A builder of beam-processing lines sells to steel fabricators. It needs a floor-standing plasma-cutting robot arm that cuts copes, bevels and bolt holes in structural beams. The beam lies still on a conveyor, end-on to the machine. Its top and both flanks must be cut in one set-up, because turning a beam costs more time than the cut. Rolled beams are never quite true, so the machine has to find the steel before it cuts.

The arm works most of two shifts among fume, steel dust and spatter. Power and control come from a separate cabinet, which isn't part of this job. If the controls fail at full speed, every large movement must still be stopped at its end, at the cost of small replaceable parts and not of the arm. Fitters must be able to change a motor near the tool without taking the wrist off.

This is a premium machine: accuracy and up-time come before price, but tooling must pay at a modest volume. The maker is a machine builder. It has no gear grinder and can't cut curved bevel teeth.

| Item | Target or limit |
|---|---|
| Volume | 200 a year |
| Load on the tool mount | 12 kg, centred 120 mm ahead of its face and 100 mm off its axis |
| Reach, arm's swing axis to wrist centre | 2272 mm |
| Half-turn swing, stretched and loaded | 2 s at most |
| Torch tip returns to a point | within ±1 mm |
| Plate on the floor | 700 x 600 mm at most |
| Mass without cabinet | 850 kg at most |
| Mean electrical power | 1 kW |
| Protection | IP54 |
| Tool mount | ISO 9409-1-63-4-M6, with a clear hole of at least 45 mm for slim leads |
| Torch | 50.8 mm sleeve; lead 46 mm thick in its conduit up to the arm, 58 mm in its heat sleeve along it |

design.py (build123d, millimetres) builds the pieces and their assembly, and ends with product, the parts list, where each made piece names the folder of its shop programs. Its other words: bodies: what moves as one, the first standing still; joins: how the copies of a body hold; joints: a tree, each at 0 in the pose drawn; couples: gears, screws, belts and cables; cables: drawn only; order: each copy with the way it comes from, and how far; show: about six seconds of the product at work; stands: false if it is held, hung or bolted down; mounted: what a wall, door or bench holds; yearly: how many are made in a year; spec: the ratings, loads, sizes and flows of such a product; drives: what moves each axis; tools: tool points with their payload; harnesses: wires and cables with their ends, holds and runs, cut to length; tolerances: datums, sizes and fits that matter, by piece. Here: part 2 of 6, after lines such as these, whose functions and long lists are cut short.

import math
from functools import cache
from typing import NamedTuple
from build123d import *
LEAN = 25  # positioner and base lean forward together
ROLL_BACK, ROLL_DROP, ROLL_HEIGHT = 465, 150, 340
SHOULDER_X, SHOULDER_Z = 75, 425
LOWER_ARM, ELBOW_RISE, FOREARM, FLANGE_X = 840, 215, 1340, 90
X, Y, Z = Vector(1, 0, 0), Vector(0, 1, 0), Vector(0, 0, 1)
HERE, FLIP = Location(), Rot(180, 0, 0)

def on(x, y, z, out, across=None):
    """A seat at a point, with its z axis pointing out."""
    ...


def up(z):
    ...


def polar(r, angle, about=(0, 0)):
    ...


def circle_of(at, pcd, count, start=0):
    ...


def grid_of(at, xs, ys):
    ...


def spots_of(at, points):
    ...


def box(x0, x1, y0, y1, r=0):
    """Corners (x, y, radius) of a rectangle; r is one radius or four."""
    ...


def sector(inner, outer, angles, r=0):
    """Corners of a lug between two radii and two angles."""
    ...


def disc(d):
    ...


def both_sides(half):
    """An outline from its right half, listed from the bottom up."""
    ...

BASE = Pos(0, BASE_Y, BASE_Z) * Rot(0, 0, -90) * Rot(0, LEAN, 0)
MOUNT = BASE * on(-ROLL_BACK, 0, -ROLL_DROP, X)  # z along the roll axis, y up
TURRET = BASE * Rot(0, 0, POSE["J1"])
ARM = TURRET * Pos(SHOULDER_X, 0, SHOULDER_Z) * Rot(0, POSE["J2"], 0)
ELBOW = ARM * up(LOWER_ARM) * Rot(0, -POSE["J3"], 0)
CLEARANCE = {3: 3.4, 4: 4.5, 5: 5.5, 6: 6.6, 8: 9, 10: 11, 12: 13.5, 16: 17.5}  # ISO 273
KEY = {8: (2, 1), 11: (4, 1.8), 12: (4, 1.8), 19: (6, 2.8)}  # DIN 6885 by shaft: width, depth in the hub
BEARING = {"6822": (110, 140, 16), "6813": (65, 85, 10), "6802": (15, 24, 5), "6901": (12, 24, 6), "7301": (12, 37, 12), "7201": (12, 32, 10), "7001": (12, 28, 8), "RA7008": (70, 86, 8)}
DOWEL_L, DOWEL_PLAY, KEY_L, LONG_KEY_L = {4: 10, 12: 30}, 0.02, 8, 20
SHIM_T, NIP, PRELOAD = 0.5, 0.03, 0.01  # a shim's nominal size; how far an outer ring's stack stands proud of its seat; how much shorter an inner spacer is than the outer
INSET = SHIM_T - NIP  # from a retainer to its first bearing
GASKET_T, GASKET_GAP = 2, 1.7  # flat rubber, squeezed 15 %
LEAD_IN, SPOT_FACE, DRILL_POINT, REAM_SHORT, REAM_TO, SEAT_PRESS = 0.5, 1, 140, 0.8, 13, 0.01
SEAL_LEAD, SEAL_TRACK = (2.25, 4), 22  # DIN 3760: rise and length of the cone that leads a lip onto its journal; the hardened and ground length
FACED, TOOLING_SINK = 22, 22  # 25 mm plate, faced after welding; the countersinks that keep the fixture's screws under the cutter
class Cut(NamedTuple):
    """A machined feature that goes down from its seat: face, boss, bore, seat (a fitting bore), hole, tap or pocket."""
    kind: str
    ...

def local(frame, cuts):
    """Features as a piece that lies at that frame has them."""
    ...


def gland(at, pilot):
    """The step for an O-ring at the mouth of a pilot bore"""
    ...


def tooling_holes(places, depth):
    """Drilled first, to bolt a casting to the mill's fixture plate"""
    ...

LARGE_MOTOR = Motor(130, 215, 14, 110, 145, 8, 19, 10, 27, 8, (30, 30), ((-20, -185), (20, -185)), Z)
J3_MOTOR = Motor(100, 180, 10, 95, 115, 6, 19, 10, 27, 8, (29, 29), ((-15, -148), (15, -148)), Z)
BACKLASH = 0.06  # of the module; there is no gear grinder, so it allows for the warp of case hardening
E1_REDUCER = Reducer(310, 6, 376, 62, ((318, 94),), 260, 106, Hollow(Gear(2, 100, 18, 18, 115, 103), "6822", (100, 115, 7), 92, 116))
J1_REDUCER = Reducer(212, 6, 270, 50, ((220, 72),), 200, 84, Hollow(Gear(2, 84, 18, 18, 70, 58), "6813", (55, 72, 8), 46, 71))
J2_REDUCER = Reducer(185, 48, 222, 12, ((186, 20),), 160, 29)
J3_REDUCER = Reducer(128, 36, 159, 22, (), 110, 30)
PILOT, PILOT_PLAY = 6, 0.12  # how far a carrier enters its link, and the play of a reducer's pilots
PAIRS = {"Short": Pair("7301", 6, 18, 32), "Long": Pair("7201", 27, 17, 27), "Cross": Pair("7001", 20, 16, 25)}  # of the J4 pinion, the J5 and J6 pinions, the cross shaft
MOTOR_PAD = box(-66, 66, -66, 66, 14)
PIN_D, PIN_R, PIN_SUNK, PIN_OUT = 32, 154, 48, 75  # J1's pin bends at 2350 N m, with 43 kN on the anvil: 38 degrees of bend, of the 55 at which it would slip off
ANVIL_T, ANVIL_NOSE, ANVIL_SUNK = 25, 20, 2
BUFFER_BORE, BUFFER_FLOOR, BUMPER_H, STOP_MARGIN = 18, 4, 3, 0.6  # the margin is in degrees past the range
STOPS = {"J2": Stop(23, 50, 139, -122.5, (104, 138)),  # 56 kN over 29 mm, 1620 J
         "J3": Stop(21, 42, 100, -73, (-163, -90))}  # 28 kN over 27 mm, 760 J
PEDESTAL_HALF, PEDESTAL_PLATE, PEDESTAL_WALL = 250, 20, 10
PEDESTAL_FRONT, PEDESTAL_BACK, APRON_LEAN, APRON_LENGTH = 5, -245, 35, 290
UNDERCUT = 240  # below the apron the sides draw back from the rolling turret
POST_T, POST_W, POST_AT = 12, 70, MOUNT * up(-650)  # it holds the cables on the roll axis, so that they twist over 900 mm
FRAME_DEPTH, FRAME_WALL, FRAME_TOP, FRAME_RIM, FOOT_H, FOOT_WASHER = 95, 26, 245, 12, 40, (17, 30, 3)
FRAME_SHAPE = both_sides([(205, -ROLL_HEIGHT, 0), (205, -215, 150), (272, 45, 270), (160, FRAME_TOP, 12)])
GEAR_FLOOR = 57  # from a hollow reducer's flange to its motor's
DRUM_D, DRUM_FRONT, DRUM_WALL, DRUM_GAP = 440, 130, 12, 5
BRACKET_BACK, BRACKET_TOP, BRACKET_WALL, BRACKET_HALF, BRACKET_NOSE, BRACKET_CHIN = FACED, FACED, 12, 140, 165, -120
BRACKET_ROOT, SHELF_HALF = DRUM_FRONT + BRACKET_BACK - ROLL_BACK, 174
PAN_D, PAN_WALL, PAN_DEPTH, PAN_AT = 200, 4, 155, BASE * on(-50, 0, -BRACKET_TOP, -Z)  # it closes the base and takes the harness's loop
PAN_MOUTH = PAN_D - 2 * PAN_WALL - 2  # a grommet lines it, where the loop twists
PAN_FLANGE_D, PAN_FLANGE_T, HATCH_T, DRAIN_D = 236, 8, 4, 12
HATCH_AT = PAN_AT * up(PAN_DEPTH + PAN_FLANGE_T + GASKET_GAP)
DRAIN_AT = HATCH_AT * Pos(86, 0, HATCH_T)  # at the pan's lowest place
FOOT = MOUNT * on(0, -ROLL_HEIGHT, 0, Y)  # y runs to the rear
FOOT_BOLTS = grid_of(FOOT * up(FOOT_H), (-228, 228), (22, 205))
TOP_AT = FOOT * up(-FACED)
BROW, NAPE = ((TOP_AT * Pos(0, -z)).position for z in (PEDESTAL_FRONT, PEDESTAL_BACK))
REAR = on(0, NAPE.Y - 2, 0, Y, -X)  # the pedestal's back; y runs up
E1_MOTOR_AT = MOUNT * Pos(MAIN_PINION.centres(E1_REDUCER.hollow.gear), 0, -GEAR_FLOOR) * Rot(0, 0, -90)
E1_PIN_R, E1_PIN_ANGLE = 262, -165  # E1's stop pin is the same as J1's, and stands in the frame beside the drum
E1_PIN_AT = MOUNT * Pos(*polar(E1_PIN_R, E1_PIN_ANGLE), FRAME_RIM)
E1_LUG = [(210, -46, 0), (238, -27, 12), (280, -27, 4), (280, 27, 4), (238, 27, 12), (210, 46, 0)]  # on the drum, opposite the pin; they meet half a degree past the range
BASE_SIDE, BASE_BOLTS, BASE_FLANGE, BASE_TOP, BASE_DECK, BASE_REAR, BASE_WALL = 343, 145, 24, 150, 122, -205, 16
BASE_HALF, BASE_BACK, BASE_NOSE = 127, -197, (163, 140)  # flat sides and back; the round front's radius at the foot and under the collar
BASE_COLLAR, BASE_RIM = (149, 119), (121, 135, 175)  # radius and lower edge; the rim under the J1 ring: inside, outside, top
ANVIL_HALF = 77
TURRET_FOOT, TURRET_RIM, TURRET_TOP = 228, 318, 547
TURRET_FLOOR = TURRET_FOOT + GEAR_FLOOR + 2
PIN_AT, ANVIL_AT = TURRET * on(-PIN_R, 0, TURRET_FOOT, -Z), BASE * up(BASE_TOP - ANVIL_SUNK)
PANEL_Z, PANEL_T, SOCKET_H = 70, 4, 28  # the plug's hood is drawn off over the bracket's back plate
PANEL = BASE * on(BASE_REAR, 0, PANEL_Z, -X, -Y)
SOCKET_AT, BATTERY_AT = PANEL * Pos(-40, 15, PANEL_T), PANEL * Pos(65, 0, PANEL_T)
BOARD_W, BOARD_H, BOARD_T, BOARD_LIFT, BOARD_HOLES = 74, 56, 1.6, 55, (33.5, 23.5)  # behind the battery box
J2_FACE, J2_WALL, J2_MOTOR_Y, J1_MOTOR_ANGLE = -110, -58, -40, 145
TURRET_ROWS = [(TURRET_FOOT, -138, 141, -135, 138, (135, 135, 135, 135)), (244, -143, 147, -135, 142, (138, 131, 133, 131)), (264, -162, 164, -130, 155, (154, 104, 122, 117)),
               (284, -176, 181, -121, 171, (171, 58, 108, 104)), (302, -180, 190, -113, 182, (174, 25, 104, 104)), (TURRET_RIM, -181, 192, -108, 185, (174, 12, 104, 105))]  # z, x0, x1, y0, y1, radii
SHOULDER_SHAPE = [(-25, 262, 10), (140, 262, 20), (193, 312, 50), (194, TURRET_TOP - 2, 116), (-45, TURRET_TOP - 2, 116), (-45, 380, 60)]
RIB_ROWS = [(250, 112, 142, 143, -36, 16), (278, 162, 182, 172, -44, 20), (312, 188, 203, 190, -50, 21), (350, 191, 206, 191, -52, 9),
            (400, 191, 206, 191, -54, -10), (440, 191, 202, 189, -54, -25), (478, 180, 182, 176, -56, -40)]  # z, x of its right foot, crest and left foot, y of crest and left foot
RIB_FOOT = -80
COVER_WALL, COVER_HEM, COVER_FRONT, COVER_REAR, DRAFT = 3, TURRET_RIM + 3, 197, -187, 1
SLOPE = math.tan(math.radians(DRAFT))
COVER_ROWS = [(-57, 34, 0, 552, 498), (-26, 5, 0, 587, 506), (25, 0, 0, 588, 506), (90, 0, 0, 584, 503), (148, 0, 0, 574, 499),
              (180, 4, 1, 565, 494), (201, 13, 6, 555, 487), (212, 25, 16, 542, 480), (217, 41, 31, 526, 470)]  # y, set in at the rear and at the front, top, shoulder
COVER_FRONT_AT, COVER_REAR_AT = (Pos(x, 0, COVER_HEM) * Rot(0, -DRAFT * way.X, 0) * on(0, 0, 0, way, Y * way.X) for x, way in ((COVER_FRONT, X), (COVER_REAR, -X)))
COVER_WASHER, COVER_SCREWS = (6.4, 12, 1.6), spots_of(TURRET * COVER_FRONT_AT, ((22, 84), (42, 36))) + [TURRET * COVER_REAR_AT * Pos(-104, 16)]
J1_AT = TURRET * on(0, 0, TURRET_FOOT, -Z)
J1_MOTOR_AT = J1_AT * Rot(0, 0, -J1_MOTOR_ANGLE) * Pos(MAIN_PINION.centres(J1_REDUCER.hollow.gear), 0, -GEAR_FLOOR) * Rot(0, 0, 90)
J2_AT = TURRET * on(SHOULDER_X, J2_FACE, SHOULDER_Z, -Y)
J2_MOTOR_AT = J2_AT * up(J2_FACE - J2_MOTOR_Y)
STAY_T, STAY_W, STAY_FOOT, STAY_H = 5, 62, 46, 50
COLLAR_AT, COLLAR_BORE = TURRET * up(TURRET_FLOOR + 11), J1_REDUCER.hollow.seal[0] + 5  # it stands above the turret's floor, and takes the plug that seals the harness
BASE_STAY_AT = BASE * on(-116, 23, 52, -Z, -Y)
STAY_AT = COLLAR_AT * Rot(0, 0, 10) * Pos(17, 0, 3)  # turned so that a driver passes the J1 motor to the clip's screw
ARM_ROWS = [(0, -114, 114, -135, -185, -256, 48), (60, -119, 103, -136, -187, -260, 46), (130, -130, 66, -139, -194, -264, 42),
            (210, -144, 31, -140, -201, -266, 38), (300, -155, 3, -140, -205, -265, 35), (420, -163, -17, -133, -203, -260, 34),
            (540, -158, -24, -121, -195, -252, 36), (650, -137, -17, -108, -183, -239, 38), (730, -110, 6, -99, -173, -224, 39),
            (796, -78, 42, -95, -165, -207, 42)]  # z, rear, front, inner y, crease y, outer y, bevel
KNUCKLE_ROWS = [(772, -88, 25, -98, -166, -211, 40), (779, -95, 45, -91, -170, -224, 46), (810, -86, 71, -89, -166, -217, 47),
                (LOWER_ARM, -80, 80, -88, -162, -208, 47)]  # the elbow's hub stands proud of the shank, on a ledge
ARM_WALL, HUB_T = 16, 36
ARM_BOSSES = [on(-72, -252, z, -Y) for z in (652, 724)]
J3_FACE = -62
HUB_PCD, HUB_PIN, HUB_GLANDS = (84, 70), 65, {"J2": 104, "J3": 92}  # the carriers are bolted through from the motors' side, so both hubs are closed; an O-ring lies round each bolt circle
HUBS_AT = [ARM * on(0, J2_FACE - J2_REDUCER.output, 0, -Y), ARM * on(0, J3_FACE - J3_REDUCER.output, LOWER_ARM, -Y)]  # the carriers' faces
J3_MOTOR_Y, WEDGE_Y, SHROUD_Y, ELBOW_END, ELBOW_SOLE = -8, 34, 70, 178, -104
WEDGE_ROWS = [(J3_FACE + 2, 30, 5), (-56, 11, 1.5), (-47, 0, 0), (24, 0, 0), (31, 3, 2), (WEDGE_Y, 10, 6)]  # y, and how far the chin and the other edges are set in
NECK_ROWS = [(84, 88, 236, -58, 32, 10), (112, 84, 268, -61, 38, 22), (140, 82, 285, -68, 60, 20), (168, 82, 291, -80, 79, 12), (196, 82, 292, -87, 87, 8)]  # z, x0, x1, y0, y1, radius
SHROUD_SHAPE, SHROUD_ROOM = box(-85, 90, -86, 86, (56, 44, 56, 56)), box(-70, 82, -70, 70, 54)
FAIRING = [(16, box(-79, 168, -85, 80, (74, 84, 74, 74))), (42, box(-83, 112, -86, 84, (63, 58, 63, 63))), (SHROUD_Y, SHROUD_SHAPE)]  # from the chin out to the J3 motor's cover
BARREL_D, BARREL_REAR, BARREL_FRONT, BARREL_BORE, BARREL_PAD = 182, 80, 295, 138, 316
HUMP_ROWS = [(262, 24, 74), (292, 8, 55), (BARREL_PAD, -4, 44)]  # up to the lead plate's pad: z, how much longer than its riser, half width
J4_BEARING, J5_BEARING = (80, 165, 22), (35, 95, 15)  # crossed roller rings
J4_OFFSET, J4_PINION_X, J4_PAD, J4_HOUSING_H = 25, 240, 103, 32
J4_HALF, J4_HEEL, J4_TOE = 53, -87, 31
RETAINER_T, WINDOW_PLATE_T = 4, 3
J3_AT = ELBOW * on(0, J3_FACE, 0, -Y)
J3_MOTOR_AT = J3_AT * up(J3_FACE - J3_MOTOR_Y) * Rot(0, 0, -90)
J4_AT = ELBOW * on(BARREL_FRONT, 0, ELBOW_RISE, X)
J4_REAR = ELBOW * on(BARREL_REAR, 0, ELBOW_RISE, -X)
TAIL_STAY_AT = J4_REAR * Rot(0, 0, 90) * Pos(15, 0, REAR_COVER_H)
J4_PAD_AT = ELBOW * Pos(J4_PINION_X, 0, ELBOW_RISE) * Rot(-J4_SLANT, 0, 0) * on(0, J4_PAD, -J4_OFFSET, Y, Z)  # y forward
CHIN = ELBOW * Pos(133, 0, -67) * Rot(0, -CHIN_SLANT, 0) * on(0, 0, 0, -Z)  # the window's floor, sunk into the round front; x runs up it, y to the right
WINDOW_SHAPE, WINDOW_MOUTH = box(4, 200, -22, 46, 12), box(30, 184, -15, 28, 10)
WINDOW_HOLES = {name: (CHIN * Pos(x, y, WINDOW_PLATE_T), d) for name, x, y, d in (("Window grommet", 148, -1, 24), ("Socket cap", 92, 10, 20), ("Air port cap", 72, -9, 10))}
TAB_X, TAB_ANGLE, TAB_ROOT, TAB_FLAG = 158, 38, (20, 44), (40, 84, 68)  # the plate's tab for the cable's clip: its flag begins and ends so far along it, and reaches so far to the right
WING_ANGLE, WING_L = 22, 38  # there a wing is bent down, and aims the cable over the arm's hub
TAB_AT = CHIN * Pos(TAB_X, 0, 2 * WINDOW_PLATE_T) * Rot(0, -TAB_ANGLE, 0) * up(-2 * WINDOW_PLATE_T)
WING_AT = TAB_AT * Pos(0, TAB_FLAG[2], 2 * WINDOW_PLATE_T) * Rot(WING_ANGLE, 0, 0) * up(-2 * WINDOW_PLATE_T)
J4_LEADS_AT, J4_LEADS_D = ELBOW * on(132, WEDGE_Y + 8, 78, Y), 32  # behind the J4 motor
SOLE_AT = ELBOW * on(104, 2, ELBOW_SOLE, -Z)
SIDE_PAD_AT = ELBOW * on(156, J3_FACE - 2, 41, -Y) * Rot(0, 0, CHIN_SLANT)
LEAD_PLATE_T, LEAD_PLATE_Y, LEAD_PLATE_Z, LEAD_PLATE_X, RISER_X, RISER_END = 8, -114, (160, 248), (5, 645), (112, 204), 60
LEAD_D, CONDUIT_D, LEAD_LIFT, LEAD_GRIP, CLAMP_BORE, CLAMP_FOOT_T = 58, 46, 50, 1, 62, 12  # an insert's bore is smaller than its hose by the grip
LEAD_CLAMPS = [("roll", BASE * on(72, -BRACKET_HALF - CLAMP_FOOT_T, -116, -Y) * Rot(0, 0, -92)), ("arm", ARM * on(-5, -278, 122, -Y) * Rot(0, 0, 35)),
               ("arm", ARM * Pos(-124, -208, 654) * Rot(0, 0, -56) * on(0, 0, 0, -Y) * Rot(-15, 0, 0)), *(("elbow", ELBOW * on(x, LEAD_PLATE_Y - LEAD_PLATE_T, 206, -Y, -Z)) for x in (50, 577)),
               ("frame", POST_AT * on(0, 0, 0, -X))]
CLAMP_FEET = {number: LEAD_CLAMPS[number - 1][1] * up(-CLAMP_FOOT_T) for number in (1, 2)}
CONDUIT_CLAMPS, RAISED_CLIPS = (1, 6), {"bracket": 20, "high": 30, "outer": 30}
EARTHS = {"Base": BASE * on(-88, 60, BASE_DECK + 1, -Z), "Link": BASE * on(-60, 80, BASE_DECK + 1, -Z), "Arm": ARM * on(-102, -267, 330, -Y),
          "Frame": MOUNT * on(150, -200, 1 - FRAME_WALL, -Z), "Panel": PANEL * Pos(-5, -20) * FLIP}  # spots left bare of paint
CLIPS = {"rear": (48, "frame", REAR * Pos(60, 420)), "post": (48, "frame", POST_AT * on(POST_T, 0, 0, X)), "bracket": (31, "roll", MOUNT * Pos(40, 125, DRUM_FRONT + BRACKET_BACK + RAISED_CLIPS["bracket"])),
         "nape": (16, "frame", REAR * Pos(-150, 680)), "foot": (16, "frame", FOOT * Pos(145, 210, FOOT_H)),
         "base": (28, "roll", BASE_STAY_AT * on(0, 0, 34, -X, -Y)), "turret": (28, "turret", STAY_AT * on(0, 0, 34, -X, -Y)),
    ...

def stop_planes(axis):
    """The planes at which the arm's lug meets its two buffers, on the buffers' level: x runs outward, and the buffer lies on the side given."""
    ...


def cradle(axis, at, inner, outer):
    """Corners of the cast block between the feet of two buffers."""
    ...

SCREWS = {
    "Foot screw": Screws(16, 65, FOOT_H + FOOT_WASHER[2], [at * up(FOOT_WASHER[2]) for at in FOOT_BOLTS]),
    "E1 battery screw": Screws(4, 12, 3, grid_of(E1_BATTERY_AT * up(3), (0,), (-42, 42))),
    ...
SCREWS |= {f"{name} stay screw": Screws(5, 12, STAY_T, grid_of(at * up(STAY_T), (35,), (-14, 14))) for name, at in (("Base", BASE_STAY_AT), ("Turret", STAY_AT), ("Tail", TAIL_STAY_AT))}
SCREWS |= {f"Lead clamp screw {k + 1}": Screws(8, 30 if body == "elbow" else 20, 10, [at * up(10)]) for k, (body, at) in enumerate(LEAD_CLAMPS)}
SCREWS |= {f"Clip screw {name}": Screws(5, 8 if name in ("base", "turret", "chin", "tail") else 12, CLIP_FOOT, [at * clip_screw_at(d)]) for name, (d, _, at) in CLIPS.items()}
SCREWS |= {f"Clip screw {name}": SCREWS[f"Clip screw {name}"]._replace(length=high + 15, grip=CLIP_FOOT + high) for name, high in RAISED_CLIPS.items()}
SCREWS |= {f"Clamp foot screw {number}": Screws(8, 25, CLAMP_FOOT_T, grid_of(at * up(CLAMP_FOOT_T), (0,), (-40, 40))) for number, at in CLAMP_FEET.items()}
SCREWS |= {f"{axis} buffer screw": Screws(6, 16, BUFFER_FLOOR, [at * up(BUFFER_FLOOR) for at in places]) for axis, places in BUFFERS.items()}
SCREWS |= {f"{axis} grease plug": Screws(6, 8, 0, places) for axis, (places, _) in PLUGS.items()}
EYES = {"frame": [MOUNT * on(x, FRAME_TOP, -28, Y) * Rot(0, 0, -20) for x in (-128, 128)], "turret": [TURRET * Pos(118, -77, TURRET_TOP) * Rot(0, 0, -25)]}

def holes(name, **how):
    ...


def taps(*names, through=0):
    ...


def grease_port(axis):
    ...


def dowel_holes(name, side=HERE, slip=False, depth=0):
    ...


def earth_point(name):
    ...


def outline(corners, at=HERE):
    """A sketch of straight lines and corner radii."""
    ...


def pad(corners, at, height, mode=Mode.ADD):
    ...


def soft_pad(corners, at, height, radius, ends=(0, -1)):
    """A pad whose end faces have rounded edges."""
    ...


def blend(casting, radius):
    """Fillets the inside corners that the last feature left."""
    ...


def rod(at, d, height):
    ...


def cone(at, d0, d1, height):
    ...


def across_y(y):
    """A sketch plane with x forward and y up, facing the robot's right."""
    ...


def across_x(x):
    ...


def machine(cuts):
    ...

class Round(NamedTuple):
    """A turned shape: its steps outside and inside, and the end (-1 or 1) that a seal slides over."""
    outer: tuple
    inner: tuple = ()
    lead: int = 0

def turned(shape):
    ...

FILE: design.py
def tooth_outline(gear):
    """Involute teeth of 20 degrees as a hob leaves them, one tooth on +x."""
    m, pitch_r, angle = gear.module, gear.module * gear.teeth / 2, math.radians(20)
    base_r, root_r, tip_r = pitch_r * math.cos(angle), pitch_r - 1.25 * m, pitch_r + m

    def half(r):
        roll = math.acos(min(base_r / r, 1))
        return math.degrees((math.pi / 2 - BACKLASH) / gear.teeth + math.tan(angle) - angle - math.tan(roll) + roll)

    low, edges = root_r + 0.4 * m, []
    toe, step = half(low) + math.degrees(0.25 * m / root_r), 360 / gear.teeth
    for k in range(gear.teeth):
        a = k * step
        rise, fall = ([Vector(*polar(r, a + side * half(r))) for r in (low, pitch_r, tip_r)] for side in (-1, 1))
        edges += [Edge.make_line(polar(root_r, a - toe), rise[0]), Edge.make_three_point_arc(*rise), Edge.make_line(rise[2], fall[2]),
                  Edge.make_three_point_arc(*fall[::-1]), Edge.make_line(fall[0], polar(root_r, a + toe)), Edge.make_line(polar(root_r, a + toe), polar(root_r, a + step - toe))]
    return Face(Wire(edges))


def keyway(d, z0, length):
    width, depth = KEY[d]
    return pad(box(0, d / 2 + depth, -width / 2, width / 2), up(z0), length, Mode.SUBTRACT)


def key_on(d, middle, length):
    """A round-ended key on the +x side of a shaft."""
    width, depth = KEY[d]
    return pad(box(-width / 2, width / 2, -length / 2, length / 2, width / 2), on(d / 2 + depth - 0.2 - width, 0, middle, X), width)


def keyseat(d, middle, length=KEY_L):
    width, depth = KEY[d]
    return Cut("pocket", on(d / 2, 0, middle, X), 0, width + 0.2 - depth, box(-width / 2, width / 2, -length / 2, length / 2, width / 2))


def machined(blank, cuts):
    with BuildPart() as piece:
        add(blank)
        machine(cuts)
    return piece.part


def plate(corners, thickness, cuts=()):
    with BuildPart() as piece:
        pad(corners, HERE, thickness)
        machine(cuts)
    return piece.part


def faced_plate(name):
    with BuildPart() as piece:
        add(plate(*FLAT[name]))
        machine(PLATE_TOOLING[name])
        add([cone(cut.at * FLIP, TOOLING_SINK, 2, TOOLING_SINK / 2 - 1) for cut in PLATE_TOOLING[name]], mode=Mode.SUBTRACT)
    return piece.part


def round_piece(shape, cuts=()):
    with BuildPart() as piece:
        turned(shape)
        machine(cuts)
    return piece.part


# ---------------------------------------------------------------- pedestal
KNEE = polar(APRON_LENGTH, -90 - APRON_LEAN, (BROW.Y, BROW.Z))
SHIN = polar(UNDERCUT, LEAN - 90, KNEE)
POST_FRONT, POST_REAR, POST_TOP = POST_AT.position.Y - POST_W / 2, POST_AT.position.Y + POST_W / 2, POST_AT.position.Z + 45
SIDE_X = PEDESTAL_HALF - PEDESTAL_WALL
APRON_AT = Pos(0, *KNEE) * Rot(90 - APRON_LEAN, 0, 0) * up(-PEDESTAL_WALL - 8)
FLAT = {  # outline, thickness, holes
    "Pedestal foot": (box(-300, 300, KNEE[0] - 20, NAPE.Y + 60, 15), PEDESTAL_PLATE,
                      [Cut("hole", at, 22, PEDESTAL_PLATE) for at in grid_of(up(PEDESTAL_PLATE), (-275, 275), (KNEE[0] + 20, NAPE.Y + 20))]),
    "Pedestal side": ([(SHIN[0], PEDESTAL_PLATE, 0), (NAPE.Y, PEDESTAL_PLATE, 0), (NAPE.Y, NAPE.Z, 0), (BROW.Y, BROW.Z, 0), (*KNEE, 5), (*SHIN, 100)], PEDESTAL_WALL, []),
    "Pedestal apron": (box(-SIDE_X, SIDE_X, 0, APRON_LENGTH - 2), PEDESTAL_WALL, []),
    "Pedestal front": (box(-SIDE_X, SIDE_X, PEDESTAL_PLATE, round(BROW.Z) + 6), PEDESTAL_WALL, []),  # with back and sides it makes a closed column
    "Pedestal back": (box(-SIDE_X, SIDE_X, PEDESTAL_PLATE, round(NAPE.Z) - 8), PEDESTAL_WALL,
                      local(REAR * up(-PEDESTAL_WALL), taps("Clip screw rear", "Clip screw nape", "E1 battery screw", through=PEDESTAL_WALL))),
    "Pedestal top": (box(-262, 262, -PEDESTAL_FRONT - 12, 12 - PEDESTAL_BACK, 8), FACED, local(TOP_AT, taps("Foot screw", through=FACED) + dowel_holes("foot"))),
    "Cable post": ([(REAR.position.Y, NAPE.Z - 220, 0), (POST_REAR, NAPE.Z - 100, 40), (POST_REAR, POST_TOP, 20), (POST_FRONT, POST_TOP, 20), (POST_FRONT, NAPE.Z - 20, 10), (REAR.position.Y, NAPE.Z - 20, 0)],
                   POST_T, local(across_x(0), taps("Clip screw post", "Lead clamp screw 6", through=POST_T))),
}


def make_pedestal_foot():
    return plate(*FLAT["Pedestal foot"])


def make_pedestal_side():
    return plate(*FLAT["Pedestal side"])


def make_pedestal_apron():
    return plate(*FLAT["Pedestal apron"])


def make_pedestal_front():
    return plate(*FLAT["Pedestal front"])


def make_cable_post():
    return plate(*FLAT["Cable post"])


def make_pedestal_back():
    return plate(*FLAT["Pedestal back"])


def make_pedestal_top():
    return faced_plate("Pedestal top")


# ---------------------------------------------------------------- positioner and bracket
def pilot_bore(at, motor, depth=4):
    return [gland(at * FLIP, motor.pilot), Cut("seat", at * FLIP, motor.pilot, depth)]


def motor_seat(at):
    return [Cut("pocket", at * FLIP * up(3), 0, 3, MOTOR_PAD), *pilot_bore(at, LARGE_MOTOR, 5)]


def centre_gear_room(at, reducer, motor_at):
    """Pilot, wheel room, bearing and seal seats behind a hollow reducer, and the motor's seat"""
    way = reducer.hollow
    return [Cut("seat", at, reducer.pilot, 7), Cut("bore", at, way.gear.module * way.gear.teeth + 12, 32), Cut("seat", at, BEARING[way.bearing][1], way.floors[0]),
            Cut("bore", at, way.relief, way.floors[1] - way.seal[2]), Cut("seat", at, way.seal[1], way.floors[1]), Cut("bore", at, way.seal[0] + 5, GEAR_FLOOR + 18),
            *motor_seat(motor_at), Cut("bore", motor_at * FLIP, 50, 51)]


FRAME_EYES = grid_of(up(FRAME_RIM + 4), (-173, 173), (-284,)) + grid_of(up(FRAME_RIM), (-140, 140), (219,))


@cache
def frame_casting():
    with BuildPart() as casting:
        pad(FRAME_SHAPE, up(-FRAME_DEPTH), FRAME_DEPTH + FRAME_RIM)
        chamfer([e for e in casting.faces().sort_by(Axis.Z)[-1].edges() if e.center().Y > 1 - ROLL_HEIGHT], 8)
        pad(box(200, E1_PIN_R + 40, -46, 46, (0, 30, 30, 0)), Rot(0, 0, E1_PIN_ANGLE) * up(FRAME_RIM - PIN_SUNK - 12), PIN_SUNK + 12)  # the socket of the E1 stop pin
        add(cone(HERE, DRUM_D + 10, DRUM_D + 14, FRAME_RIM), mode=Mode.SUBTRACT)  # the rim stands round the drum, and is open below
        pad(both_sides([(210, -345, 0), (210, -304, 0), (138, -304, 0), (179, -232, 20), (179, -120, 0)]), HERE, FRAME_RIM, Mode.SUBTRACT)
        add([cone(at * FLIP, 42, 48, FRAME_RIM + 8) for at in FRAME_EYES])
        add(soft_pad(both_sides([(183, -290, 20), (183, -212, 130), (248, 42, 250), (146, FRAME_TOP - 42, 12)]), up(-FRAME_DEPTH), FRAME_DEPTH - FRAME_WALL, 5, (-1,)), mode=Mode.SUBTRACT)
        add(cone(up(-GEAR_FLOOR - 2), 388, 398, GEAR_FLOOR - 20))
        for x in (-110, 110):
            pad([(-302, -25, 0), (-302, -215, 0), (-150, -58, 0), (-150, -25, 0)], on(x - 9, 0, 0, X), 18)  # ribs
        for x, recess in ((-204, -215), (186, 199)):
            pad([(-302, -25, 0), (-302, -180, 0), (-135, -102, 0), (-135, -25, 0)], across_x(x), 18)  # the sides flare to the foot
            pad(box(-205, -178, -118, -70, 4), across_x(recess), 16, Mode.SUBTRACT)
        pad(box(-254, 254, -232, 0, 12), on(0, FOOT_H - ROLL_HEIGHT, 0, -Y), FOOT_H)
        pad(box(-85, 85, -205, -75, 25), on(0, FOOT_H - ROLL_HEIGHT, 0, -Y), FOOT_H, Mode.SUBTRACT)
        pad(box(-185, 185, -240, -62, 25), on(0, 6 - ROLL_HEIGHT, 0, -Y), 6, Mode.SUBTRACT)  # relief under the foot
        pad(both_sides([(130, -312, 14), (175, -232, 8)]), up(-12), 12, Mode.SUBTRACT)
    return casting.part


FRAME_CUTS = local(MOUNT, centre_gear_room(MOUNT, E1_REDUCER, E1_MOTOR_AT) + [Cut("face", MOUNT, E1_REDUCER.flange_d + 8), Cut("face", FOOT * FLIP)]
                   + [Cut("hole", at * up(-FOOT_H) * FLIP, CLEARANCE[16], FOOT_H + 0.5) for at in FOOT_BOLTS] + dowel_holes("foot", FLIP, slip=True)
                   + [Cut("bore", E1_PIN_AT, PIN_D + 0.1, PIN_SUNK)] + holes("E1 pin screw", sink=SPOT_FACE)
                   + grease_port("E1") + earth_point("Frame") + taps("E1 case screw", "E1 motor screw", "Clip screw foot") + [Cut("tap", at, 16, 28) for at in EYES["frame"]])
FRAME_CUTS += [cut for at in FRAME_EYES for cut in (Cut("bore", at, 30, 2), Cut("tap", at * up(-2), 16, 24))]
FRAME_TOOLING = tooling_holes(spots_of(HERE, [polar(212, a) for a in (-20, 10, 55, 125, 170, 200, -70, -110)]), FRAME_WALL + 1)


def make_mount_frame():
    return machined(frame_casting(), FRAME_CUTS + FRAME_TOOLING)


DRUM_TOOLING = tooling_holes(circle_of(up(DRUM_FRONT - 6), 296, 4), 25)


@cache
def drum_casting():
    r, floor = DRUM_D / 2, E1_REDUCER.output - PILOT
    with BuildPart() as casting:
        revolve(outline([(0, floor, 0), (r - DRUM_WALL - 4, floor, 5), (r - DRUM_WALL, DRUM_GAP, 0), (r + 1, DRUM_GAP, 0), (r - 2, DRUM_FRONT, 0), (0, DRUM_FRONT, 0)], across_y(0)), Axis.Z)
        pad(E1_LUG, Rot(0, 0, E1_PIN_ANGLE + 180) * up(FRAME_RIM + PIN_OUT - 20), 55)  # it meets the last 20 mm of the E1 stop pin
        add([cone(cut.at, 20, 24, 6) for cut in DRUM_TOOLING], mode=Mode.SUBTRACT)
    return casting.part


DRUM_CUTS = [Cut("face", up(DRUM_FRONT)), Cut("bore", up(DRUM_FRONT), E1_REDUCER.hollow.pilot + 28, 36), Cut("seat", up(E1_REDUCER.output - PILOT) * FLIP, E1_REDUCER.carrier, PILOT),
             *local(MOUNT, holes("Drum screw") + dowel_holes("drum") + taps("Bracket screw", through=DRUM_FRONT - E1_REDUCER.output + PILOT)),
             *(Cut("bore", at, 22, 14) for start in (-24, 0, 24) for at in circle_of(up(DRUM_FRONT), 406, 2, start))]


def make_mount_drum():
    return machined(drum_casting(), DRUM_CUTS + DRUM_TOOLING)


BACK_AT, SHELF_AT = MOUNT * up(DRUM_FRONT), BASE * up(-BRACKET_TOP)
CHEEK_AT = [BASE * across_y(y) for y in (BRACKET_WALL - BRACKET_HALF, BRACKET_HALF)]
WEB_AT = BASE * on(BRACKET_WALL - SHELF_HALF, 0, 0, -X, -Y)  # a second nose plate under the top's rear edge keeps the sides square when the arm is rolled aside
SCALLOPS = [(x + dx, dz - BRACKET_TOP, r) for x in (BASE_BOLTS, -BASE_BOLTS) for dx, dz, r in ((12, 0, 0), (12, -8, 6), (-12, -8, 6), (-12, 0, 0))]  # plate and weld keep off the base screws
FLAT |= {
    "Bracket back": (both_sides([(85, -210, 170), (182, -115, 10), (182, 115, 10), (85, 210, 170)]), BRACKET_BACK,
                     [Cut("hole", up(BRACKET_BACK), 212, BRACKET_BACK), *local(BACK_AT, SCREWS["Bracket screw"].holes_from_behind(BRACKET_BACK) + dowel_holes("drum", FLIP, slip=True))]),
    "Bracket top": (box(-SHELF_HALF, SHELF_HALF, -SHELF_HALF, SHELF_HALF, 18), BRACKET_TOP,
                    local(SHELF_AT, [Cut("hole", PAN_AT, PAN_MOUTH, BRACKET_TOP), *taps("Base screw", through=BRACKET_TOP), *dowel_holes("base")])),
    "Bracket side": ([(BRACKET_ROOT, -285, 0), (-100, -285, 20), (BRACKET_NOSE, BRACKET_CHIN, 5), (BRACKET_NOSE, -BRACKET_TOP, 0), *SCALLOPS, (BRACKET_ROOT, -BRACKET_TOP, 0)], BRACKET_WALL,
                     local(CHEEK_AT[0], taps("Clamp foot screw 1", through=BRACKET_WALL))),
    "Cable pan floor": (disc(PAN_FLANGE_D), PAN_FLANGE_T, [Cut("hole", up(PAN_FLANGE_T), PAN_D - 2 * PAN_WALL, PAN_FLANGE_T), *local(PAN_AT * up(PAN_DEPTH), taps("Hatch screw", through=PAN_FLANGE_T))]),
    "Pan gasket": (disc(PAN_FLANGE_D), GASKET_T, [Cut("hole", up(GASKET_T), PAN_D - 2 * PAN_WALL, GASKET_T), *local(HATCH_AT * up(HATCH_T - GASKET_T), holes("Hatch screw"))]),
    "Pan hatch": (disc(PAN_FLANGE_D), HATCH_T, local(HATCH_AT, [Cut("hole", DRAIN_AT, DRAIN_D, HATCH_T), *holes("Hatch screw")])),
    "Bracket nose": (box(BRACKET_WALL - BRACKET_HALF, BRACKET_HALF - BRACKET_WALL, BRACKET_CHIN, -BRACKET_TOP), BRACKET_WALL, []),
}
BRACKET_CLIP_TAP = local(BACK_AT, taps("Clip screw bracket"))
PLATE_TOOLING = {name: tooling_holes(places, FACED + 1) for name, places in (
    ("Pedestal top", grid_of(up(FACED), (-220, 220), (68, 158))), ("Bracket back", grid_of(FLIP, (-100, 100), (-95, 95))), ("Bracket top", grid_of(up(FACED), (-45, 45), (-154, 154))))}


def make_bracket_back():
    return machined(faced_plate("Bracket back"), BRACKET_CLIP_TAP)


def make_cable_pan():
    return ring(PAN_D - 2 * PAN_WALL, PAN_D, PAN_DEPTH)


def make_cable_pan_floor():
    return plate(*FLAT["Cable pan floor"])


def make_pan_gasket():
    return plate(*FLAT["Pan gasket"])


def make_pan_hatch():
    return plate(*FLAT["Pan hatch"])


FLAT["Clamp foot"] = box(-24, 24, -55, 55, 4), CLAMP_FOOT_T, local(CLAMP_FEET[1], holes("Clamp foot screw 1") + taps("Lead clamp screw 1", through=CLAMP_FOOT_T))


def make_clamp_foot():
    return plate(*FLAT["Clamp foot"])


def make_bracket_top():
    return faced_plate("Bracket top")


def make_bracket_side():
    return plate(*FLAT["Bracket side"])


def make_bracket_nose():
    return plate(*FLAT["Bracket nose"])


def cable_tube(reducer):
    """It stands on the carrier and runs in the seal beside the motor"""
    way, end, top = reducer.hollow, -reducer.hollow.floors[2], reducer.output
    return Round((end, (way.seal[0], end + SEAL_TRACK), (way.seal[0] + 0.5, top - 6), (way.pilot - 0.04, top), (way.pilot + 23, top + 4)), (end, (way.passage, top + 4)), -1)


ROUND = {"E1 cable tube": (cable_tube(E1_REDUCER), local(MOUNT, holes("E1 tube screw"))), "J1 cable tube": (cable_tube(J1_REDUCER), local(J1_AT, holes("J1 tube screw")))}


def make_e1_cable_tube():
    return round_piece(*ROUND["E1 cable tube"])


def make_j1_cable_tube():
    return round_piece(*ROUND["J1 cable tube"])


# ---------------------------------------------------------------- base
PANEL_SEAT, PANEL_SHAPE, PANEL_WINDOW = PANEL * up(-GASKET_GAP), box(-114, 114, -48, 48, 8), box(-109, 104, -34, 34, 4)


def base_body(wall=0):
    """Round in front and flat at the sides, with a back that slopes down to the connector panel. With a wall: the room inside."""
    (foot, neck), (collar, hem), top = BASE_NOSE, BASE_COLLAR, BASE_DECK if wall else BASE_TOP
    crown = [(neck - wall, top, 8)] if wall else [(neck, hem - 5, 4), (collar, hem, 3), (collar, top - 5, 4), (collar - 10, top, 4)]
    with BuildPart() as body:
        revolve(outline([(0, 0, 0), (foot - wall, 0, 0), *crown, (0, top, 0)], Rot(0, 0, -90) * across_y(0)), Axis.Z, 180)
        pad([(BASE_BACK + wall, 0, 0), (0, 0, 0), (0, top, 0), (wall - 160, top, 30), (BASE_BACK + wall, top - 30 + wall / 2, 10)], across_y(collar), 2 * collar)
        pad(box(wall - BASE_HALF, BASE_HALF - wall, -1, top, (0, 0, 9, 9)), across_x(BASE_REAR), 2 * BASE_SIDE, Mode.INTERSECT)
    return body.part


@cache
def base_casting():
    half = BASE_SIDE / 2
    with BuildPart() as casting:
        pad(box(-half, half, -half, half, 20), HERE, BASE_FLANGE - 6)
        for corner in grid_of(HERE, (-BASE_BOLTS + 6, BASE_BOLTS - 6), (-BASE_BOLTS + 6, BASE_BOLTS - 6)):
            pad(box(-31, 31, -31, 31, 19), corner, BASE_FLANGE + 4)
        pad(box(-115, 115, -167, 167), HERE, BASE_FLANGE)  # a step along each side
        add(base_body())
        revolve(outline(box(*BASE_RIM[:2], BASE_TOP - 10, BASE_RIM[2], (0, 0, 3, 3)), across_y(0)), Axis.Z)
        pad(box(91, 172, -ANVIL_HALF - 2, ANVIL_HALF + 2), up(BASE_TOP), ANVIL_T + 1, Mode.SUBTRACT)  # the anvil completes the rim
        pad(box(-116, 116, -50, 50, 10), BASE.inverse() * PANEL_SEAT * FLIP, 21)
        add(base_body(BASE_WALL), mode=Mode.SUBTRACT)
        pad(box(BASE_BACK + 1, -166, -121, 121, 12), HERE, BASE_FLANGE - 6)
        pad(PANEL_WINDOW, BASE.inverse() * PANEL * FLIP, 62, Mode.SUBTRACT)
        pad(box(26, 44, -22, 22, 8), BASE.inverse() * BASE_STAY_AT * FLIP, 74)
        blend(casting, 8)
    return casting.part

BASE_CUTS = [Cut("face", FLIP), Cut("seat", up(BASE_TOP), J1_REDUCER.carrier, PILOT), Cut("bore", up(BASE_TOP), 100, 34), Cut("pocket", up(BASE_TOP), 0, ANVIL_SUNK, box(76, 172, -ANVIL_HALF - 1, ANVIL_HALF + 1, 11)),
             *local(BASE, holes("Base screw", sink=3) + holes("J1 carrier screw", sink=2) + earth_point("Base") + earth_point("Link") + taps("Panel screw", "Base stay screw", "Anvil screw")
                    + [Cut("face", PANEL_SEAT)] + dowel_holes("base", FLIP, slip=True, depth=BASE_FLANGE + 1)),
             *(Cut("hole", at * FLIP, 12, BASE_FLANGE + 1) for at in spots_of(HERE, ((85, -157), (-85, 157), (157, -98), (157, 98))))]  # spare pin holes
BASE_PLUGS = spots_of(up(BASE_TOP), [polar(111, a) for a in (-135, -60, 60, 135)])  # the tooling holes are tapped and closed
BASE_TOOLING, BASE_PLUG_TAPS = tooling_holes(BASE_PLUGS, BASE_TOP - BASE_DECK + 1), [Cut("tap", at, 8, 11) for at in BASE_PLUGS]


def make_base():
    return machined(machined(base_casting(), BASE_CUTS + BASE_TOOLING), BASE_PLUG_TAPS)


ANVIL_SIDE = [(PIN_R + 4, ANVIL_NOSE / 2, 4), (137, ANVIL_NOSE / 2, 14), (*polar(138, 21), 100), (111, ANVIL_HALF, 3), (94, ANVIL_HALF, 3), (*polar(112, 33), 1)]
FLAT["J1 anvil"] = ([(x, -y, r) for x, y, r in reversed(ANVIL_SIDE)] + ANVIL_SIDE + [(133.5, 0, 108)], ANVIL_T,
                    local(ANVIL_AT, holes("Anvil screw", sink=ANVIL_T - SCREWS["Anvil screw"].grip)))  # it lies in a shallow pocket in the base's rim, under the reducer's flange
ROUND["J1 stop pin"] = Round((-PIN_SUNK, (PIN_D, PIN_OUT))), local(PIN_AT, taps("Stop pin screw"))
ROUND |= {f"{axis} stop buffer": (Round((0, (stop.d, stop.length))), [Cut("bore", up(stop.length), BUFFER_BORE, stop.length - BUFFER_FLOOR), Cut("hole", FLIP, CLEARANCE[6], BUFFER_FLOOR + 0.5)])
          for axis, stop in STOPS.items()}


def make_j1_anvil():
    return plate(*FLAT["J1 anvil"])


def make_j1_stop_pin():
    return round_piece(*ROUND["J1 stop pin"])


def make_j2_stop_buffer():
    return round_piece(*ROUND["J2 stop buffer"])


def make_j3_stop_buffer():
    return round_piece(*ROUND["J3 stop buffer"])


FLAT["Panel gasket"] = PANEL_SHAPE, GASKET_T, [Cut("pocket", up(GASKET_T), 0, GASKET_T, PANEL_WINDOW), *local(PANEL * up(PANEL_T - GASKET_T), holes("Panel screw"))]
STANDOFFS = [at * up(-BOARD_T - BOARD_LIFT) for at in SCREWS["Board screw"].places]
FLAT["Connector panel"] = (PANEL_SHAPE, PANEL_T, local(PANEL, [
    Cut("pocket", SOCKET_AT, 0, PANEL_T, box(-56, 56, -17.5, 17.5, 3)), Cut("pocket", BATTERY_AT, 0, PANEL_T, box(-29, 29, -29, 29, 15)), *holes("Panel screw"),
    *taps("Socket screw", "Battery box screw", through=PANEL_T), *(Cut("tap", at * up(-PANEL_T) * FLIP, 3, PANEL_T + 1) for at in STANDOFFS), Cut("tap", EARTHS["Panel"], 5, PANEL_T + 2)]))


def make_connector_panel():
    return plate(*FLAT["Connector panel"])


def make_panel_gasket():
    return plate(*FLAT["Panel gasket"])


def make_battery_board():
    with BuildPart() as board:
        with BuildSketch():
            Rectangle(BOARD_W, BOARD_H)
            with GridLocations(2 * BOARD_HOLES[0], 2 * BOARD_HOLES[1], 2, 2):
                Circle(1.6, mode=Mode.SUBTRACT)
        extrude(amount=BOARD_T)
    return board.part


# ---------------------------------------------------------------- turret
def cover_seam(gap):
    """All that lies on the casting's side of the cover's slanted edge."""
    return [(-140, 200, 0), (62 + gap, 200, 0), (J2_WALL + gap, 515, 0), (-140, 515, 0)]


def rib_section(z, right, crest, left, y, end):
    """The broad rib down the turret's front rises from the shoulder and dies away toward the cover's edge."""
    face = [Vector(right, RIB_FOOT, z), Vector(crest, y, z), Vector(left, end, z)]
    back = [face[2], face[2] - 5 * X, face[0] - 14 * X, face[0]]
    return Face(Wire([Edge.make_spline(face, [(face[1] - face[0] + 20 * Y).normalized(), Y], parameters=[0, 0.45, 1]), *(Edge.make_line(a, b) for a, b in zip(back, back[1:]))]))


@cache
def turret_casting():
    inside = COVER_FRONT - COVER_WALL
    with BuildPart() as web:  # behind the cover's front edge
        pad([(180, 310, 0), (inside + 11 * SLOPE, COVER_HEM - 11, 0), (inside - 124 * SLOPE, COVER_HEM + 124, 60), (175, 490, 30), (140, 514, 0), (134, 504, 0), (165, 484, 20), (180, 443, 50)], across_y(70), 130)
        pad([(-60, 300, 0), (70, 300, 0), (38, 420, 20), (-60, 530, 0)], across_x(150), 60, Mode.INTERSECT)
    with BuildPart() as casting:
        loft([outline(box(x0, x1, y0, y1, r), up(z)) for z, x0, x1, y0, y1, r in TURRET_ROWS])
        loft([outline(box(-158, 152, -112, 152, (150, 70, 115, 98)), up(TURRET_FLOOR)), outline(box(-170, 179, -97, 175, (165, 36, 105, 97)), up(TURRET_RIM + 1))], mode=Mode.SUBTRACT)
        pad(box(-135, 0, -140, -35, 10), up(TURRET_FOOT + GEAR_FLOOR + 5), 60, Mode.SUBTRACT)  # the harness leaves here
        add(soft_pad(SHOULDER_SHAPE, across_y(J2_WALL), J2_WALL - J2_FACE, 7, (-1,)))
        add(cone(on(SHOULDER_X, J2_WALL - 1, SHOULDER_Z, Y), 222, 196, J2_MOTOR_Y - J2_WALL + 3))
        add(web.part)
        loft([rib_section(*row) for row in RIB_ROWS])
        loft([outline(box(29 - k, 132 + k, -91 - k, -63 + k / 4, 12 + k / 2), up(TURRET_TOP - drop)) for drop, k in ((24, 10), (10, 3), (0, 0))])  # the top pad
        for at, side in stop_planes("J2"):  # room for the buffers
            pad(box(120, 156, *sorted((-30 * side, (STOPS["J2"].length + 8) * side)), 4), TURRET.inverse() * at * up(STOPS["J2"].y - J2_FACE), 30, Mode.SUBTRACT)
        add(soft_pad(cradle("J2", J2_AT, 122, 158), TURRET.inverse() * J2_AT * up(-30), 56, 2.5, (-1,)))
        loft([outline(box(-PIN_R - 38, -110, -y, y, (34, 2, 2, 34)), up(z)) for y, z in ((46, TURRET_FOOT), (52, TURRET_FLOOR))])  # the socket of the J1 stop pin
        add(cone(Pos(-PIN_R, 0, TURRET_FLOOR), 16, 18, TURRET_RIM - TURRET_FLOOR), mode=Mode.SUBTRACT)
        add(cone(TURRET.inverse() * COLLAR_AT * FLIP, COLLAR_BORE + 12, COLLAR_BORE + 14, 12))
        pad(box(-115, -93, -12, 28, 3), COVER_REAR_AT * up(-COVER_WALL - 34), 34)  # lug for the cover
        pad(box(-6, 28, -10, 10, 5), TURRET.inverse() * CLIPS["hip"][2] * FLIP, 20)
        pad(box(23, 47, -23, 23, 8), TURRET.inverse() * STAY_AT * FLIP, 16)
        pad(box(-67.5, 67.5, -67.5, 67.5, 15), TURRET.inverse() * J1_MOTOR_AT * FLIP * up(2), 50, Mode.SUBTRACT)
    return casting.part


TURRET_CUTS = local(TURRET, centre_gear_room(J1_AT, J1_REDUCER, J1_MOTOR_AT) + [
    Cut("face", J1_AT), Cut("bore", PIN_AT, PIN_D + 0.1, PIN_SUNK), Cut("face", J2_AT, 224), Cut("seat", J2_AT, J2_REDUCER.pilot, J2_REDUCER.sunk + 1), Cut("bore", J2_AT, HUB_PCD[0] + 20, 76),
    *motor_seat(J2_MOTOR_AT), Cut("tap", EYES["turret"][0], 10, 19), *(Cut("tap", at, 8, 12) for at in grid_of(TURRET * up(TURRET_TOP), (40, 66, 92), (-77,)))]
    + grease_port("J1") + grease_port("J2")
    + taps("J1 case screw", "J1 motor screw", "J2 case screw", "J2 motor screw", "Turret stay screw", "Clip screw hip", "J2 buffer screw") + taps("Turret cover screw", through=14))
TURRET_TOOLING = tooling_holes(spots_of(up(TURRET_FLOOR), ((-PIN_R, 0), (112, 106), (20, 143))), TURRET_FLOOR - TURRET_FOOT + 4)  # the first then takes the stop pin's screw, and the others drain the floor


def make_turret():
    return machined(turret_casting(), TURRET_CUTS + TURRET_TOOLING)


def cover_section(row, wall):
    y, rear, front, top, shoulder = row
    lean = DRAFT * ((y > 150) - (y < 0))
    y += wall * (max(0, (-y - 26) / 31) - max(0, (y - 180) / 37))
    rear, front, top, shoulder = COVER_REAR + rear + wall, COVER_FRONT - front - wall, top - COVER_HEM - wall, shoulder - COVER_HEM - wall / 2
    return outline([(rear - 9 * SLOPE, -9, 0), (front + 9 * SLOPE, -9, 0), (front - shoulder * SLOPE, shoulder, 110 - wall), (62, top, 110 - wall),
                    (-62, top - 8, 110 - wall), (rear + (shoulder + 10) * SLOPE, shoulder + 10, 30 - wall)], Pos(0, y, COVER_HEM) * Rot(lean, 0, 0) * across_y(0))


def turret_dome(wall=0):
    with BuildPart() as dome:
        for rows in (COVER_ROWS[:2], COVER_ROWS[1:3], COVER_ROWS[2:5], COVER_ROWS[4:]):  # the first is a facet that ends in a crease
            loft([cover_section(row, wall) for row in rows])
        split(bisect_by=Plane.XY.offset(COVER_HEM - wall))
    return dome.part


TURRET_COVER_HOLES = local(TURRET, holes("Turret cover screw", skip=COVER_WASHER[2]))


@cache
def turret_cover_moulding():
    with BuildPart() as cover:
        add(turret_dome())
        add(turret_dome(COVER_WALL), mode=Mode.SUBTRACT)
        pad(cover_seam(6), across_x(100), 120, Mode.SUBTRACT)
        pad([(-140, 280, 0), (210, 280, 0), (210, 486, 0), (120, TURRET_TOP - 6, 60), (-42, TURRET_TOP - 6, 95), (-50, 440, 0), (-132, 440, 20)], across_y(J2_WALL + 8), 20, Mode.SUBTRACT)
    return cover.part


def make_turret_cover():
    return machined(turret_cover_moulding(), TURRET_COVER_HOLES)


STAY_TAPS = local(STAY_AT, taps("Clip screw turret", through=STAY_T)) + local(TAIL_STAY_AT, taps("Clip screw tail", through=STAY_T))
STAY_HOLES = local(STAY_AT, holes("Turret stay screw"))


def make_clip_stay():
    with BuildPart() as stay:
        pad([(0, 0, 2 * STAY_T), (STAY_FOOT, 0, 0), (STAY_FOOT, STAY_T, 0), (STAY_T, STAY_T, STAY_T), (STAY_T, STAY_H, 0), (0, STAY_H, 0)], across_y(STAY_W / 2), STAY_W)
        machine(STAY_HOLES + STAY_TAPS)
    return stay.part


# ---------------------------------------------------------------- lower arm
def arm_corners(rear, front, inner, crease, outer, bevel, wall=0):
    return [(rear + wall, inner - wall, 7), (rear + wall, crease + wall / 3, 14), (rear + bevel + wall / 2, outer + wall, 14),
            (front - bevel - wall / 2, outer + wall, 14), (front - wall, crease + wall / 3, 14), (front - wall, inner - wall, 7)]


def arm_loft(rows, wall=0, ruled=False):
    return Solid.make_loft([outline(arm_corners(*row, wall), up(z)).outer_wire() for z, *row in rows], ruled)


def arm_room():
    """The cored room, open through a window in each hub"""
    shoulder, elbow = ((ARM.inverse() * at).position.Y - HUB_T + ARM_WALL for at in HUBS_AT)
    return arm_loft([(-76, -54, 54, shoulder, -200, -228, 20), (0, -104, 104, shoulder, -200, -252, 42), (60, -112, 96, shoulder, -200, -258, 42), *ARM_ROWS[2:-1],
                     (790, -88, 44, elbow, -166, -213, 43), (LOWER_ARM + 10, -74, 74, elbow, -161, -203, 44), (LOWER_ARM + 52, -44, 44, elbow, -158, -182, 20)], ARM_WALL, ruled=True)


@cache
def arm_skin():
    with BuildPart() as skin:
        add([arm_loft(ARM_ROWS), arm_loft(KNUCKLE_ROWS[:2]), arm_loft(KNUCKLE_ROWS[1:])])
        for (z, *row), way in ((ARM_ROWS[0], Y), (KNUCKLE_ROWS[-1], -Y)):
            revolve(outline([(0, row[4], 0), *arm_corners(*row)[3:], (0, row[2], 0)], up(z)), Axis((0, 0, z), way), 180)
        loft([outline(sector(128, 156, STOPS["J2"].lug, 2), across_y(y)) for y in (J2_FACE - 2, -150)])  # J2's stop lug
        for face, back in zip(STOPS["J3"].lug, (24, -24)):  # J3's
            loft([outline(sector(*radii, (face, face + back), 2), up(LOWER_ARM) * across_y(y)) for y, *radii in ((J3_FACE - 1, 86, 116), (-97, 86, 122), (-132, 70, 82))], ruled=True)
        pad([(108, -24, 0), (123, -10, 6), (123, 10, 6), (108, 24, 0)], across_y(-138) * Rot(0, 0, -146), 14)  # the zero mark's tab
        pad(box(-18, 18, -52, 52, 16), ARM.inverse() * CLAMP_FEET[2] * FLIP, 16)
        add([cone(on(0, -133, 0, -Y), 198, 204, 12), cone(on(0, -86, LOWER_ARM, -Y), 143, 146, 12),  # the carriers' seats
             cone(ARM.inverse() * LEAD_CLAMPS[2][1] * FLIP, 32, 40, 22), cone(ARM.inverse() * EARTHS["Arm"] * up(2) * FLIP, 24, 28, 14),
             *(cone(ARM.inverse() * CLIPS[name][2] * Pos(12, 0, -RAISED_CLIPS.get(name, 0)) * FLIP, 34, 38, 24) for name in ("low", "high")), *(cone(at * FLIP, 16, 22, 38) for at in ARM_BOSSES)])
    return skin.part


ARM_WINDOW, KNUCKLE_WINDOW = [(-12, -68, 2), (-26, -97, 3), (18, -106, 90), (58, -82, 3), (30, -62, 2)], box(44, 73, -18, 18, 9)
KNUCKLE_WINDOW_AT = up(LOWER_ARM) * across_y(-150) * Rot(0, 0, 125)


@cache
def arm_casting():
    with BuildPart() as casting:
        add(arm_skin())
        add(arm_room(), mode=Mode.SUBTRACT)
        pad(ARM_WINDOW, across_y(-196), 70, Mode.SUBTRACT)
        pad(KNUCKLE_WINDOW, KNUCKLE_WINDOW_AT, 70, Mode.SUBTRACT)  # for the core's second print
    return casting.part


ARM_CUTS = [Cut("seat", on(0, -133, 0, Y), J2_REDUCER.carrier, PILOT), Cut("seat", on(0, -86, LOWER_ARM, Y), J3_REDUCER.carrier, PILOT), Cut("tap", ARM_BOSSES[1], 5, 10),
            *local(ARM, [*earth_point("Arm"), *dowel_holes("J2", FLIP), *taps("J2 carrier screw", "J3 carrier screw", "Clamp foot screw 2", "Lead clamp screw 3", "Clip screw low", "Clip screw high", "Clip screw outer")])]
ARM_TOOLING = tooling_holes([*spots_of(across_y(-133) * FLIP, [polar(91, a) for a in (70, 95)]), *grid_of(KNUCKLE_WINDOW_AT * up(-64) * FLIP, (64,), (-11, 11))], 65)  # in line with the two windows


def make_lower_arm():
    return machined(arm_casting(), ARM_CUTS + ARM_TOOLING)


# ---------------------------------------------------------------- elbow
def wedge_section(y, chin, edge):
    """The elbow from the side: round behind J3, with a chin that sweeps up to the barrel."""
    return outline([(edge - 85, edge - 88, 80 - edge), (152 - chin, edge - 93, 130), (256 - chin, 16, 230), (287 - chin, 120, 120), (287 - chin, 190, 0),
                    (86 + edge, 190, 0), (86 + edge, 98 - edge, 26 + edge), (edge - 85, 86 - edge, 80 - edge)], across_y(y))


def j4_boss(grow):
    return box(-J4_HALF - grow / 4, J4_HALF + grow, J4_HEEL - grow, J4_TOE + grow, 12 + grow)


@cache
def elbow_casting():
    chin, r = ELBOW.inverse() * CHIN, BARREL_D / 2
    with BuildPart() as casting:
        loft([wedge_section(*row) for row in WEDGE_ROWS[:3]])
        extrude(wedge_section(*WEDGE_ROWS[2]), WEDGE_ROWS[3][0] - WEDGE_ROWS[2][0], dir=Y)
        loft([wedge_section(*row) for row in WEDGE_ROWS[3:]])
        loft([outline(box(*row), up(z)) for z, *row in NECK_ROWS])
        revolve(outline([(BARREL_REAR, 0, 0), (BARREL_FRONT, 0, 0), (BARREL_FRONT, r, 3), (BARREL_REAR, r, 2)], up(ELBOW_RISE) * Rot(90, 0, 0)), Axis((0, 0, ELBOW_RISE), X))
        loft([outline(box(RISER_X[0] - more, RISER_X[1] + 2 * more + 4, -half, half, half - 34), up(z)) for z, more, half in HUMP_ROWS])
        loft([outline(shape, across_y(y)) for y, shape in FAIRING])
        loft([outline(j4_boss(grow), ELBOW.inverse() * J4_PAD_AT * up(-drop)) for drop, grow in ((62, 14), (26, 4), (0, 0))])
        loft([outline(box(-half - 4, half, -half - 7, half + 7, 8), ELBOW.inverse() * SOLE_AT * up(-drop)) for drop, half in ((22, 20), (0, 10))])
        add([rod(across_y(J3_FACE + 6), 162, 6), cone(ELBOW.inverse() * J4_LEADS_AT * FLIP, J4_LEADS_D + 9, J4_LEADS_D + 14, 12)])
        pad(box(-24, 24, -9, 9, 4), ELBOW.inverse() * SIDE_PAD_AT * FLIP, 6)
        pad(j4_boss(4), ELBOW.inverse() * J4_PAD_AT, J4_HOUSING_H + 20, Mode.SUBTRACT)
        pad(SHROUD_ROOM, across_y(SHROUD_Y), SHROUD_Y - J3_MOTOR_Y, Mode.SUBTRACT)
        add(soft_pad([(96, -74, 6), (106, -74, 6), (262, 112, 8), (100, 112, 6)], across_y(WEDGE_Y - 10), 72, 5), mode=Mode.SUBTRACT)  # the leads' chamber
        pad(box(55, 120, -44, 62, 8), across_y(WEDGE_Y - 6), 33, Mode.SUBTRACT)  # their way to the J3 motor
        add([rod(ELBOW.inverse() * J4_LEADS_AT * up(-24), J4_LEADS_D, 24), rod(ELBOW.inverse() * J4_LEADS_AT, J4_LEADS_D + 7, 24)], mode=Mode.SUBTRACT)
        pad(WINDOW_SHAPE, chin, 60, Mode.SUBTRACT)
        pad(WINDOW_MOUTH, chin * up(-30), 31, Mode.SUBTRACT)
        add(rod(ELBOW.inverse() * J4_REAR * FLIP, BARREL_BORE - 6, BARREL_FRONT - BARREL_REAR), mode=Mode.SUBTRACT)
        pad(cradle("J3", J3_AT, 77, 114), ELBOW.inverse() * J3_AT * up(-8), 31)
    return casting.part


def pinion_seat(at, pair, beyond):
    """A sliding seat for a bearing pair between two shims, and the pinion's way on."""
    return [Cut("seat", at, BEARING[pair.bearing][1] + 0.01, INSET + pair.length + SHIM_T), Cut("bore", at, pair.rim, pair.length + beyond)]


ELBOW_CUTS = local(ELBOW, [
    Cut("face", J3_AT, 166), Cut("seat", J3_AT, J3_REDUCER.pilot, J3_REDUCER.sunk + 1), Cut("bore", J3_AT, HUB_PCD[1] + 20, 58), Cut("face", J3_MOTOR_AT * FLIP, 138),
    *pilot_bore(J3_MOTOR_AT, J3_MOTOR), Cut("face", J4_AT, 184), Cut("seat", J4_AT, J4_BEARING[1] + PILOT_PLAY, J4_BEARING[2]), Cut("bore", J4_AT, BARREL_BORE, 114),
    Cut("face", J4_REAR, 184), gland(J4_REAR, BARREL_BORE + 2), Cut("seat", J4_REAR, BARREL_BORE + 2, 6), Cut("bore", J4_REAR, BARREL_BORE, 103), Cut("face", J4_PAD_AT, corners=j4_boss(3)), *pinion_seat(J4_PAD_AT, PAIRS["Short"], 19),
    *dowel_holes("J4"), Cut("face", ELBOW * up(BARREL_PAD)), *grease_port("J3"), *grease_port("J4"),
    *(Cut("tap", at, 6, 9) for at in (*grid_of(SIDE_PAD_AT, (-12, 12), (0,)), J3_AT * Pos(*polar(95, -14), -2))),
    *taps("Elbow blanking screw", "J3 case screw", "J3 motor screw", "Elbow cover screw", "J4 retainer screw", "J4 housing screw", "J4 motor screw", "J4 bearing screw", "Rear cover screw", "Lead plate screw", "Window plate screw",
          "J3 buffer screw")])


def make_elbow_housing():
    return machined(elbow_casting(), ELBOW_CUTS)


WINDOW_PLATE_HOLES = local(CHIN, [Cut("hole", at, d, WINDOW_PLATE_T) for at, d in WINDOW_HOLES.values()] + holes("Window plate screw"))
WINDOW_SLIT = Cut("pocket", CHIN.inverse() * WINDOW_HOLES["Window grommet"][0], 0, WINDOW_PLATE_T, box(-5, 5, -24, 0))  # the leads slip in from the edge, with their plugs on
TAB_TAP = local(CHIN, taps("Clip screw chin", through=WINDOW_PLATE_T))


def window_plate_shape(tab):
    return [(6, -20, 10), (198, -20, 10), (198, TAB_ROOT[0] - 4, 4), (TAB_X - 4, TAB_ROOT[0] - 4, 1.5), (TAB_X - 4, TAB_ROOT[0], 1.5), *tab, (6, TAB_ROOT[1], 10)]


def tab_wing(x, y):
    return [(x + TAB_FLAG[1], y + WING_L, 4), (x + TAB_FLAG[0], y + WING_L, 4)]


def tab_flag(x, end):
    return [(x + TAB_FLAG[1] - 14, TAB_ROOT[0], 8), (x + TAB_FLAG[1], TAB_FLAG[2] - 14, 8), *end, (x + TAB_FLAG[0], TAB_ROOT[1], 3)]


def make_window_plate():
    t, tab = WINDOW_PLATE_T, CHIN.inverse() * TAB_AT
    with BuildPart() as cover:
        pad(window_plate_shape([(TAB_X, y, 0) for y in TAB_ROOT]), HERE, t)
        revolve(outline(box(*TAB_ROOT, 0, t), across_x(TAB_X)), Axis((TAB_X, 0, 2 * t), -Y), TAB_ANGLE)
        pad([(0, TAB_ROOT[0], 0), *tab_flag(0, [(x, TAB_FLAG[2], 0) for x in TAB_FLAG[1::-1]]), (0, TAB_ROOT[1], 0)], tab, t)
        revolve(outline(box(*TAB_FLAG[:2], 0, t), tab * across_y(TAB_FLAG[2])), Axis(tab * on(0, TAB_FLAG[2], 2 * t, X)), WING_ANGLE)
        pad([(TAB_FLAG[0], 0, 0), (TAB_FLAG[1], 0, 0), *tab_wing(0, 0)], CHIN.inverse() * WING_AT, t)
        machine([WINDOW_SLIT, *WINDOW_PLATE_HOLES, *TAB_TAP])
    return cover.part


CUP_ROWS = [(SHROUD_Y, 0, 0), (154, 12, 3), (ELBOW_END, 23, 18)]  # y, and how far its sides and its front draw in
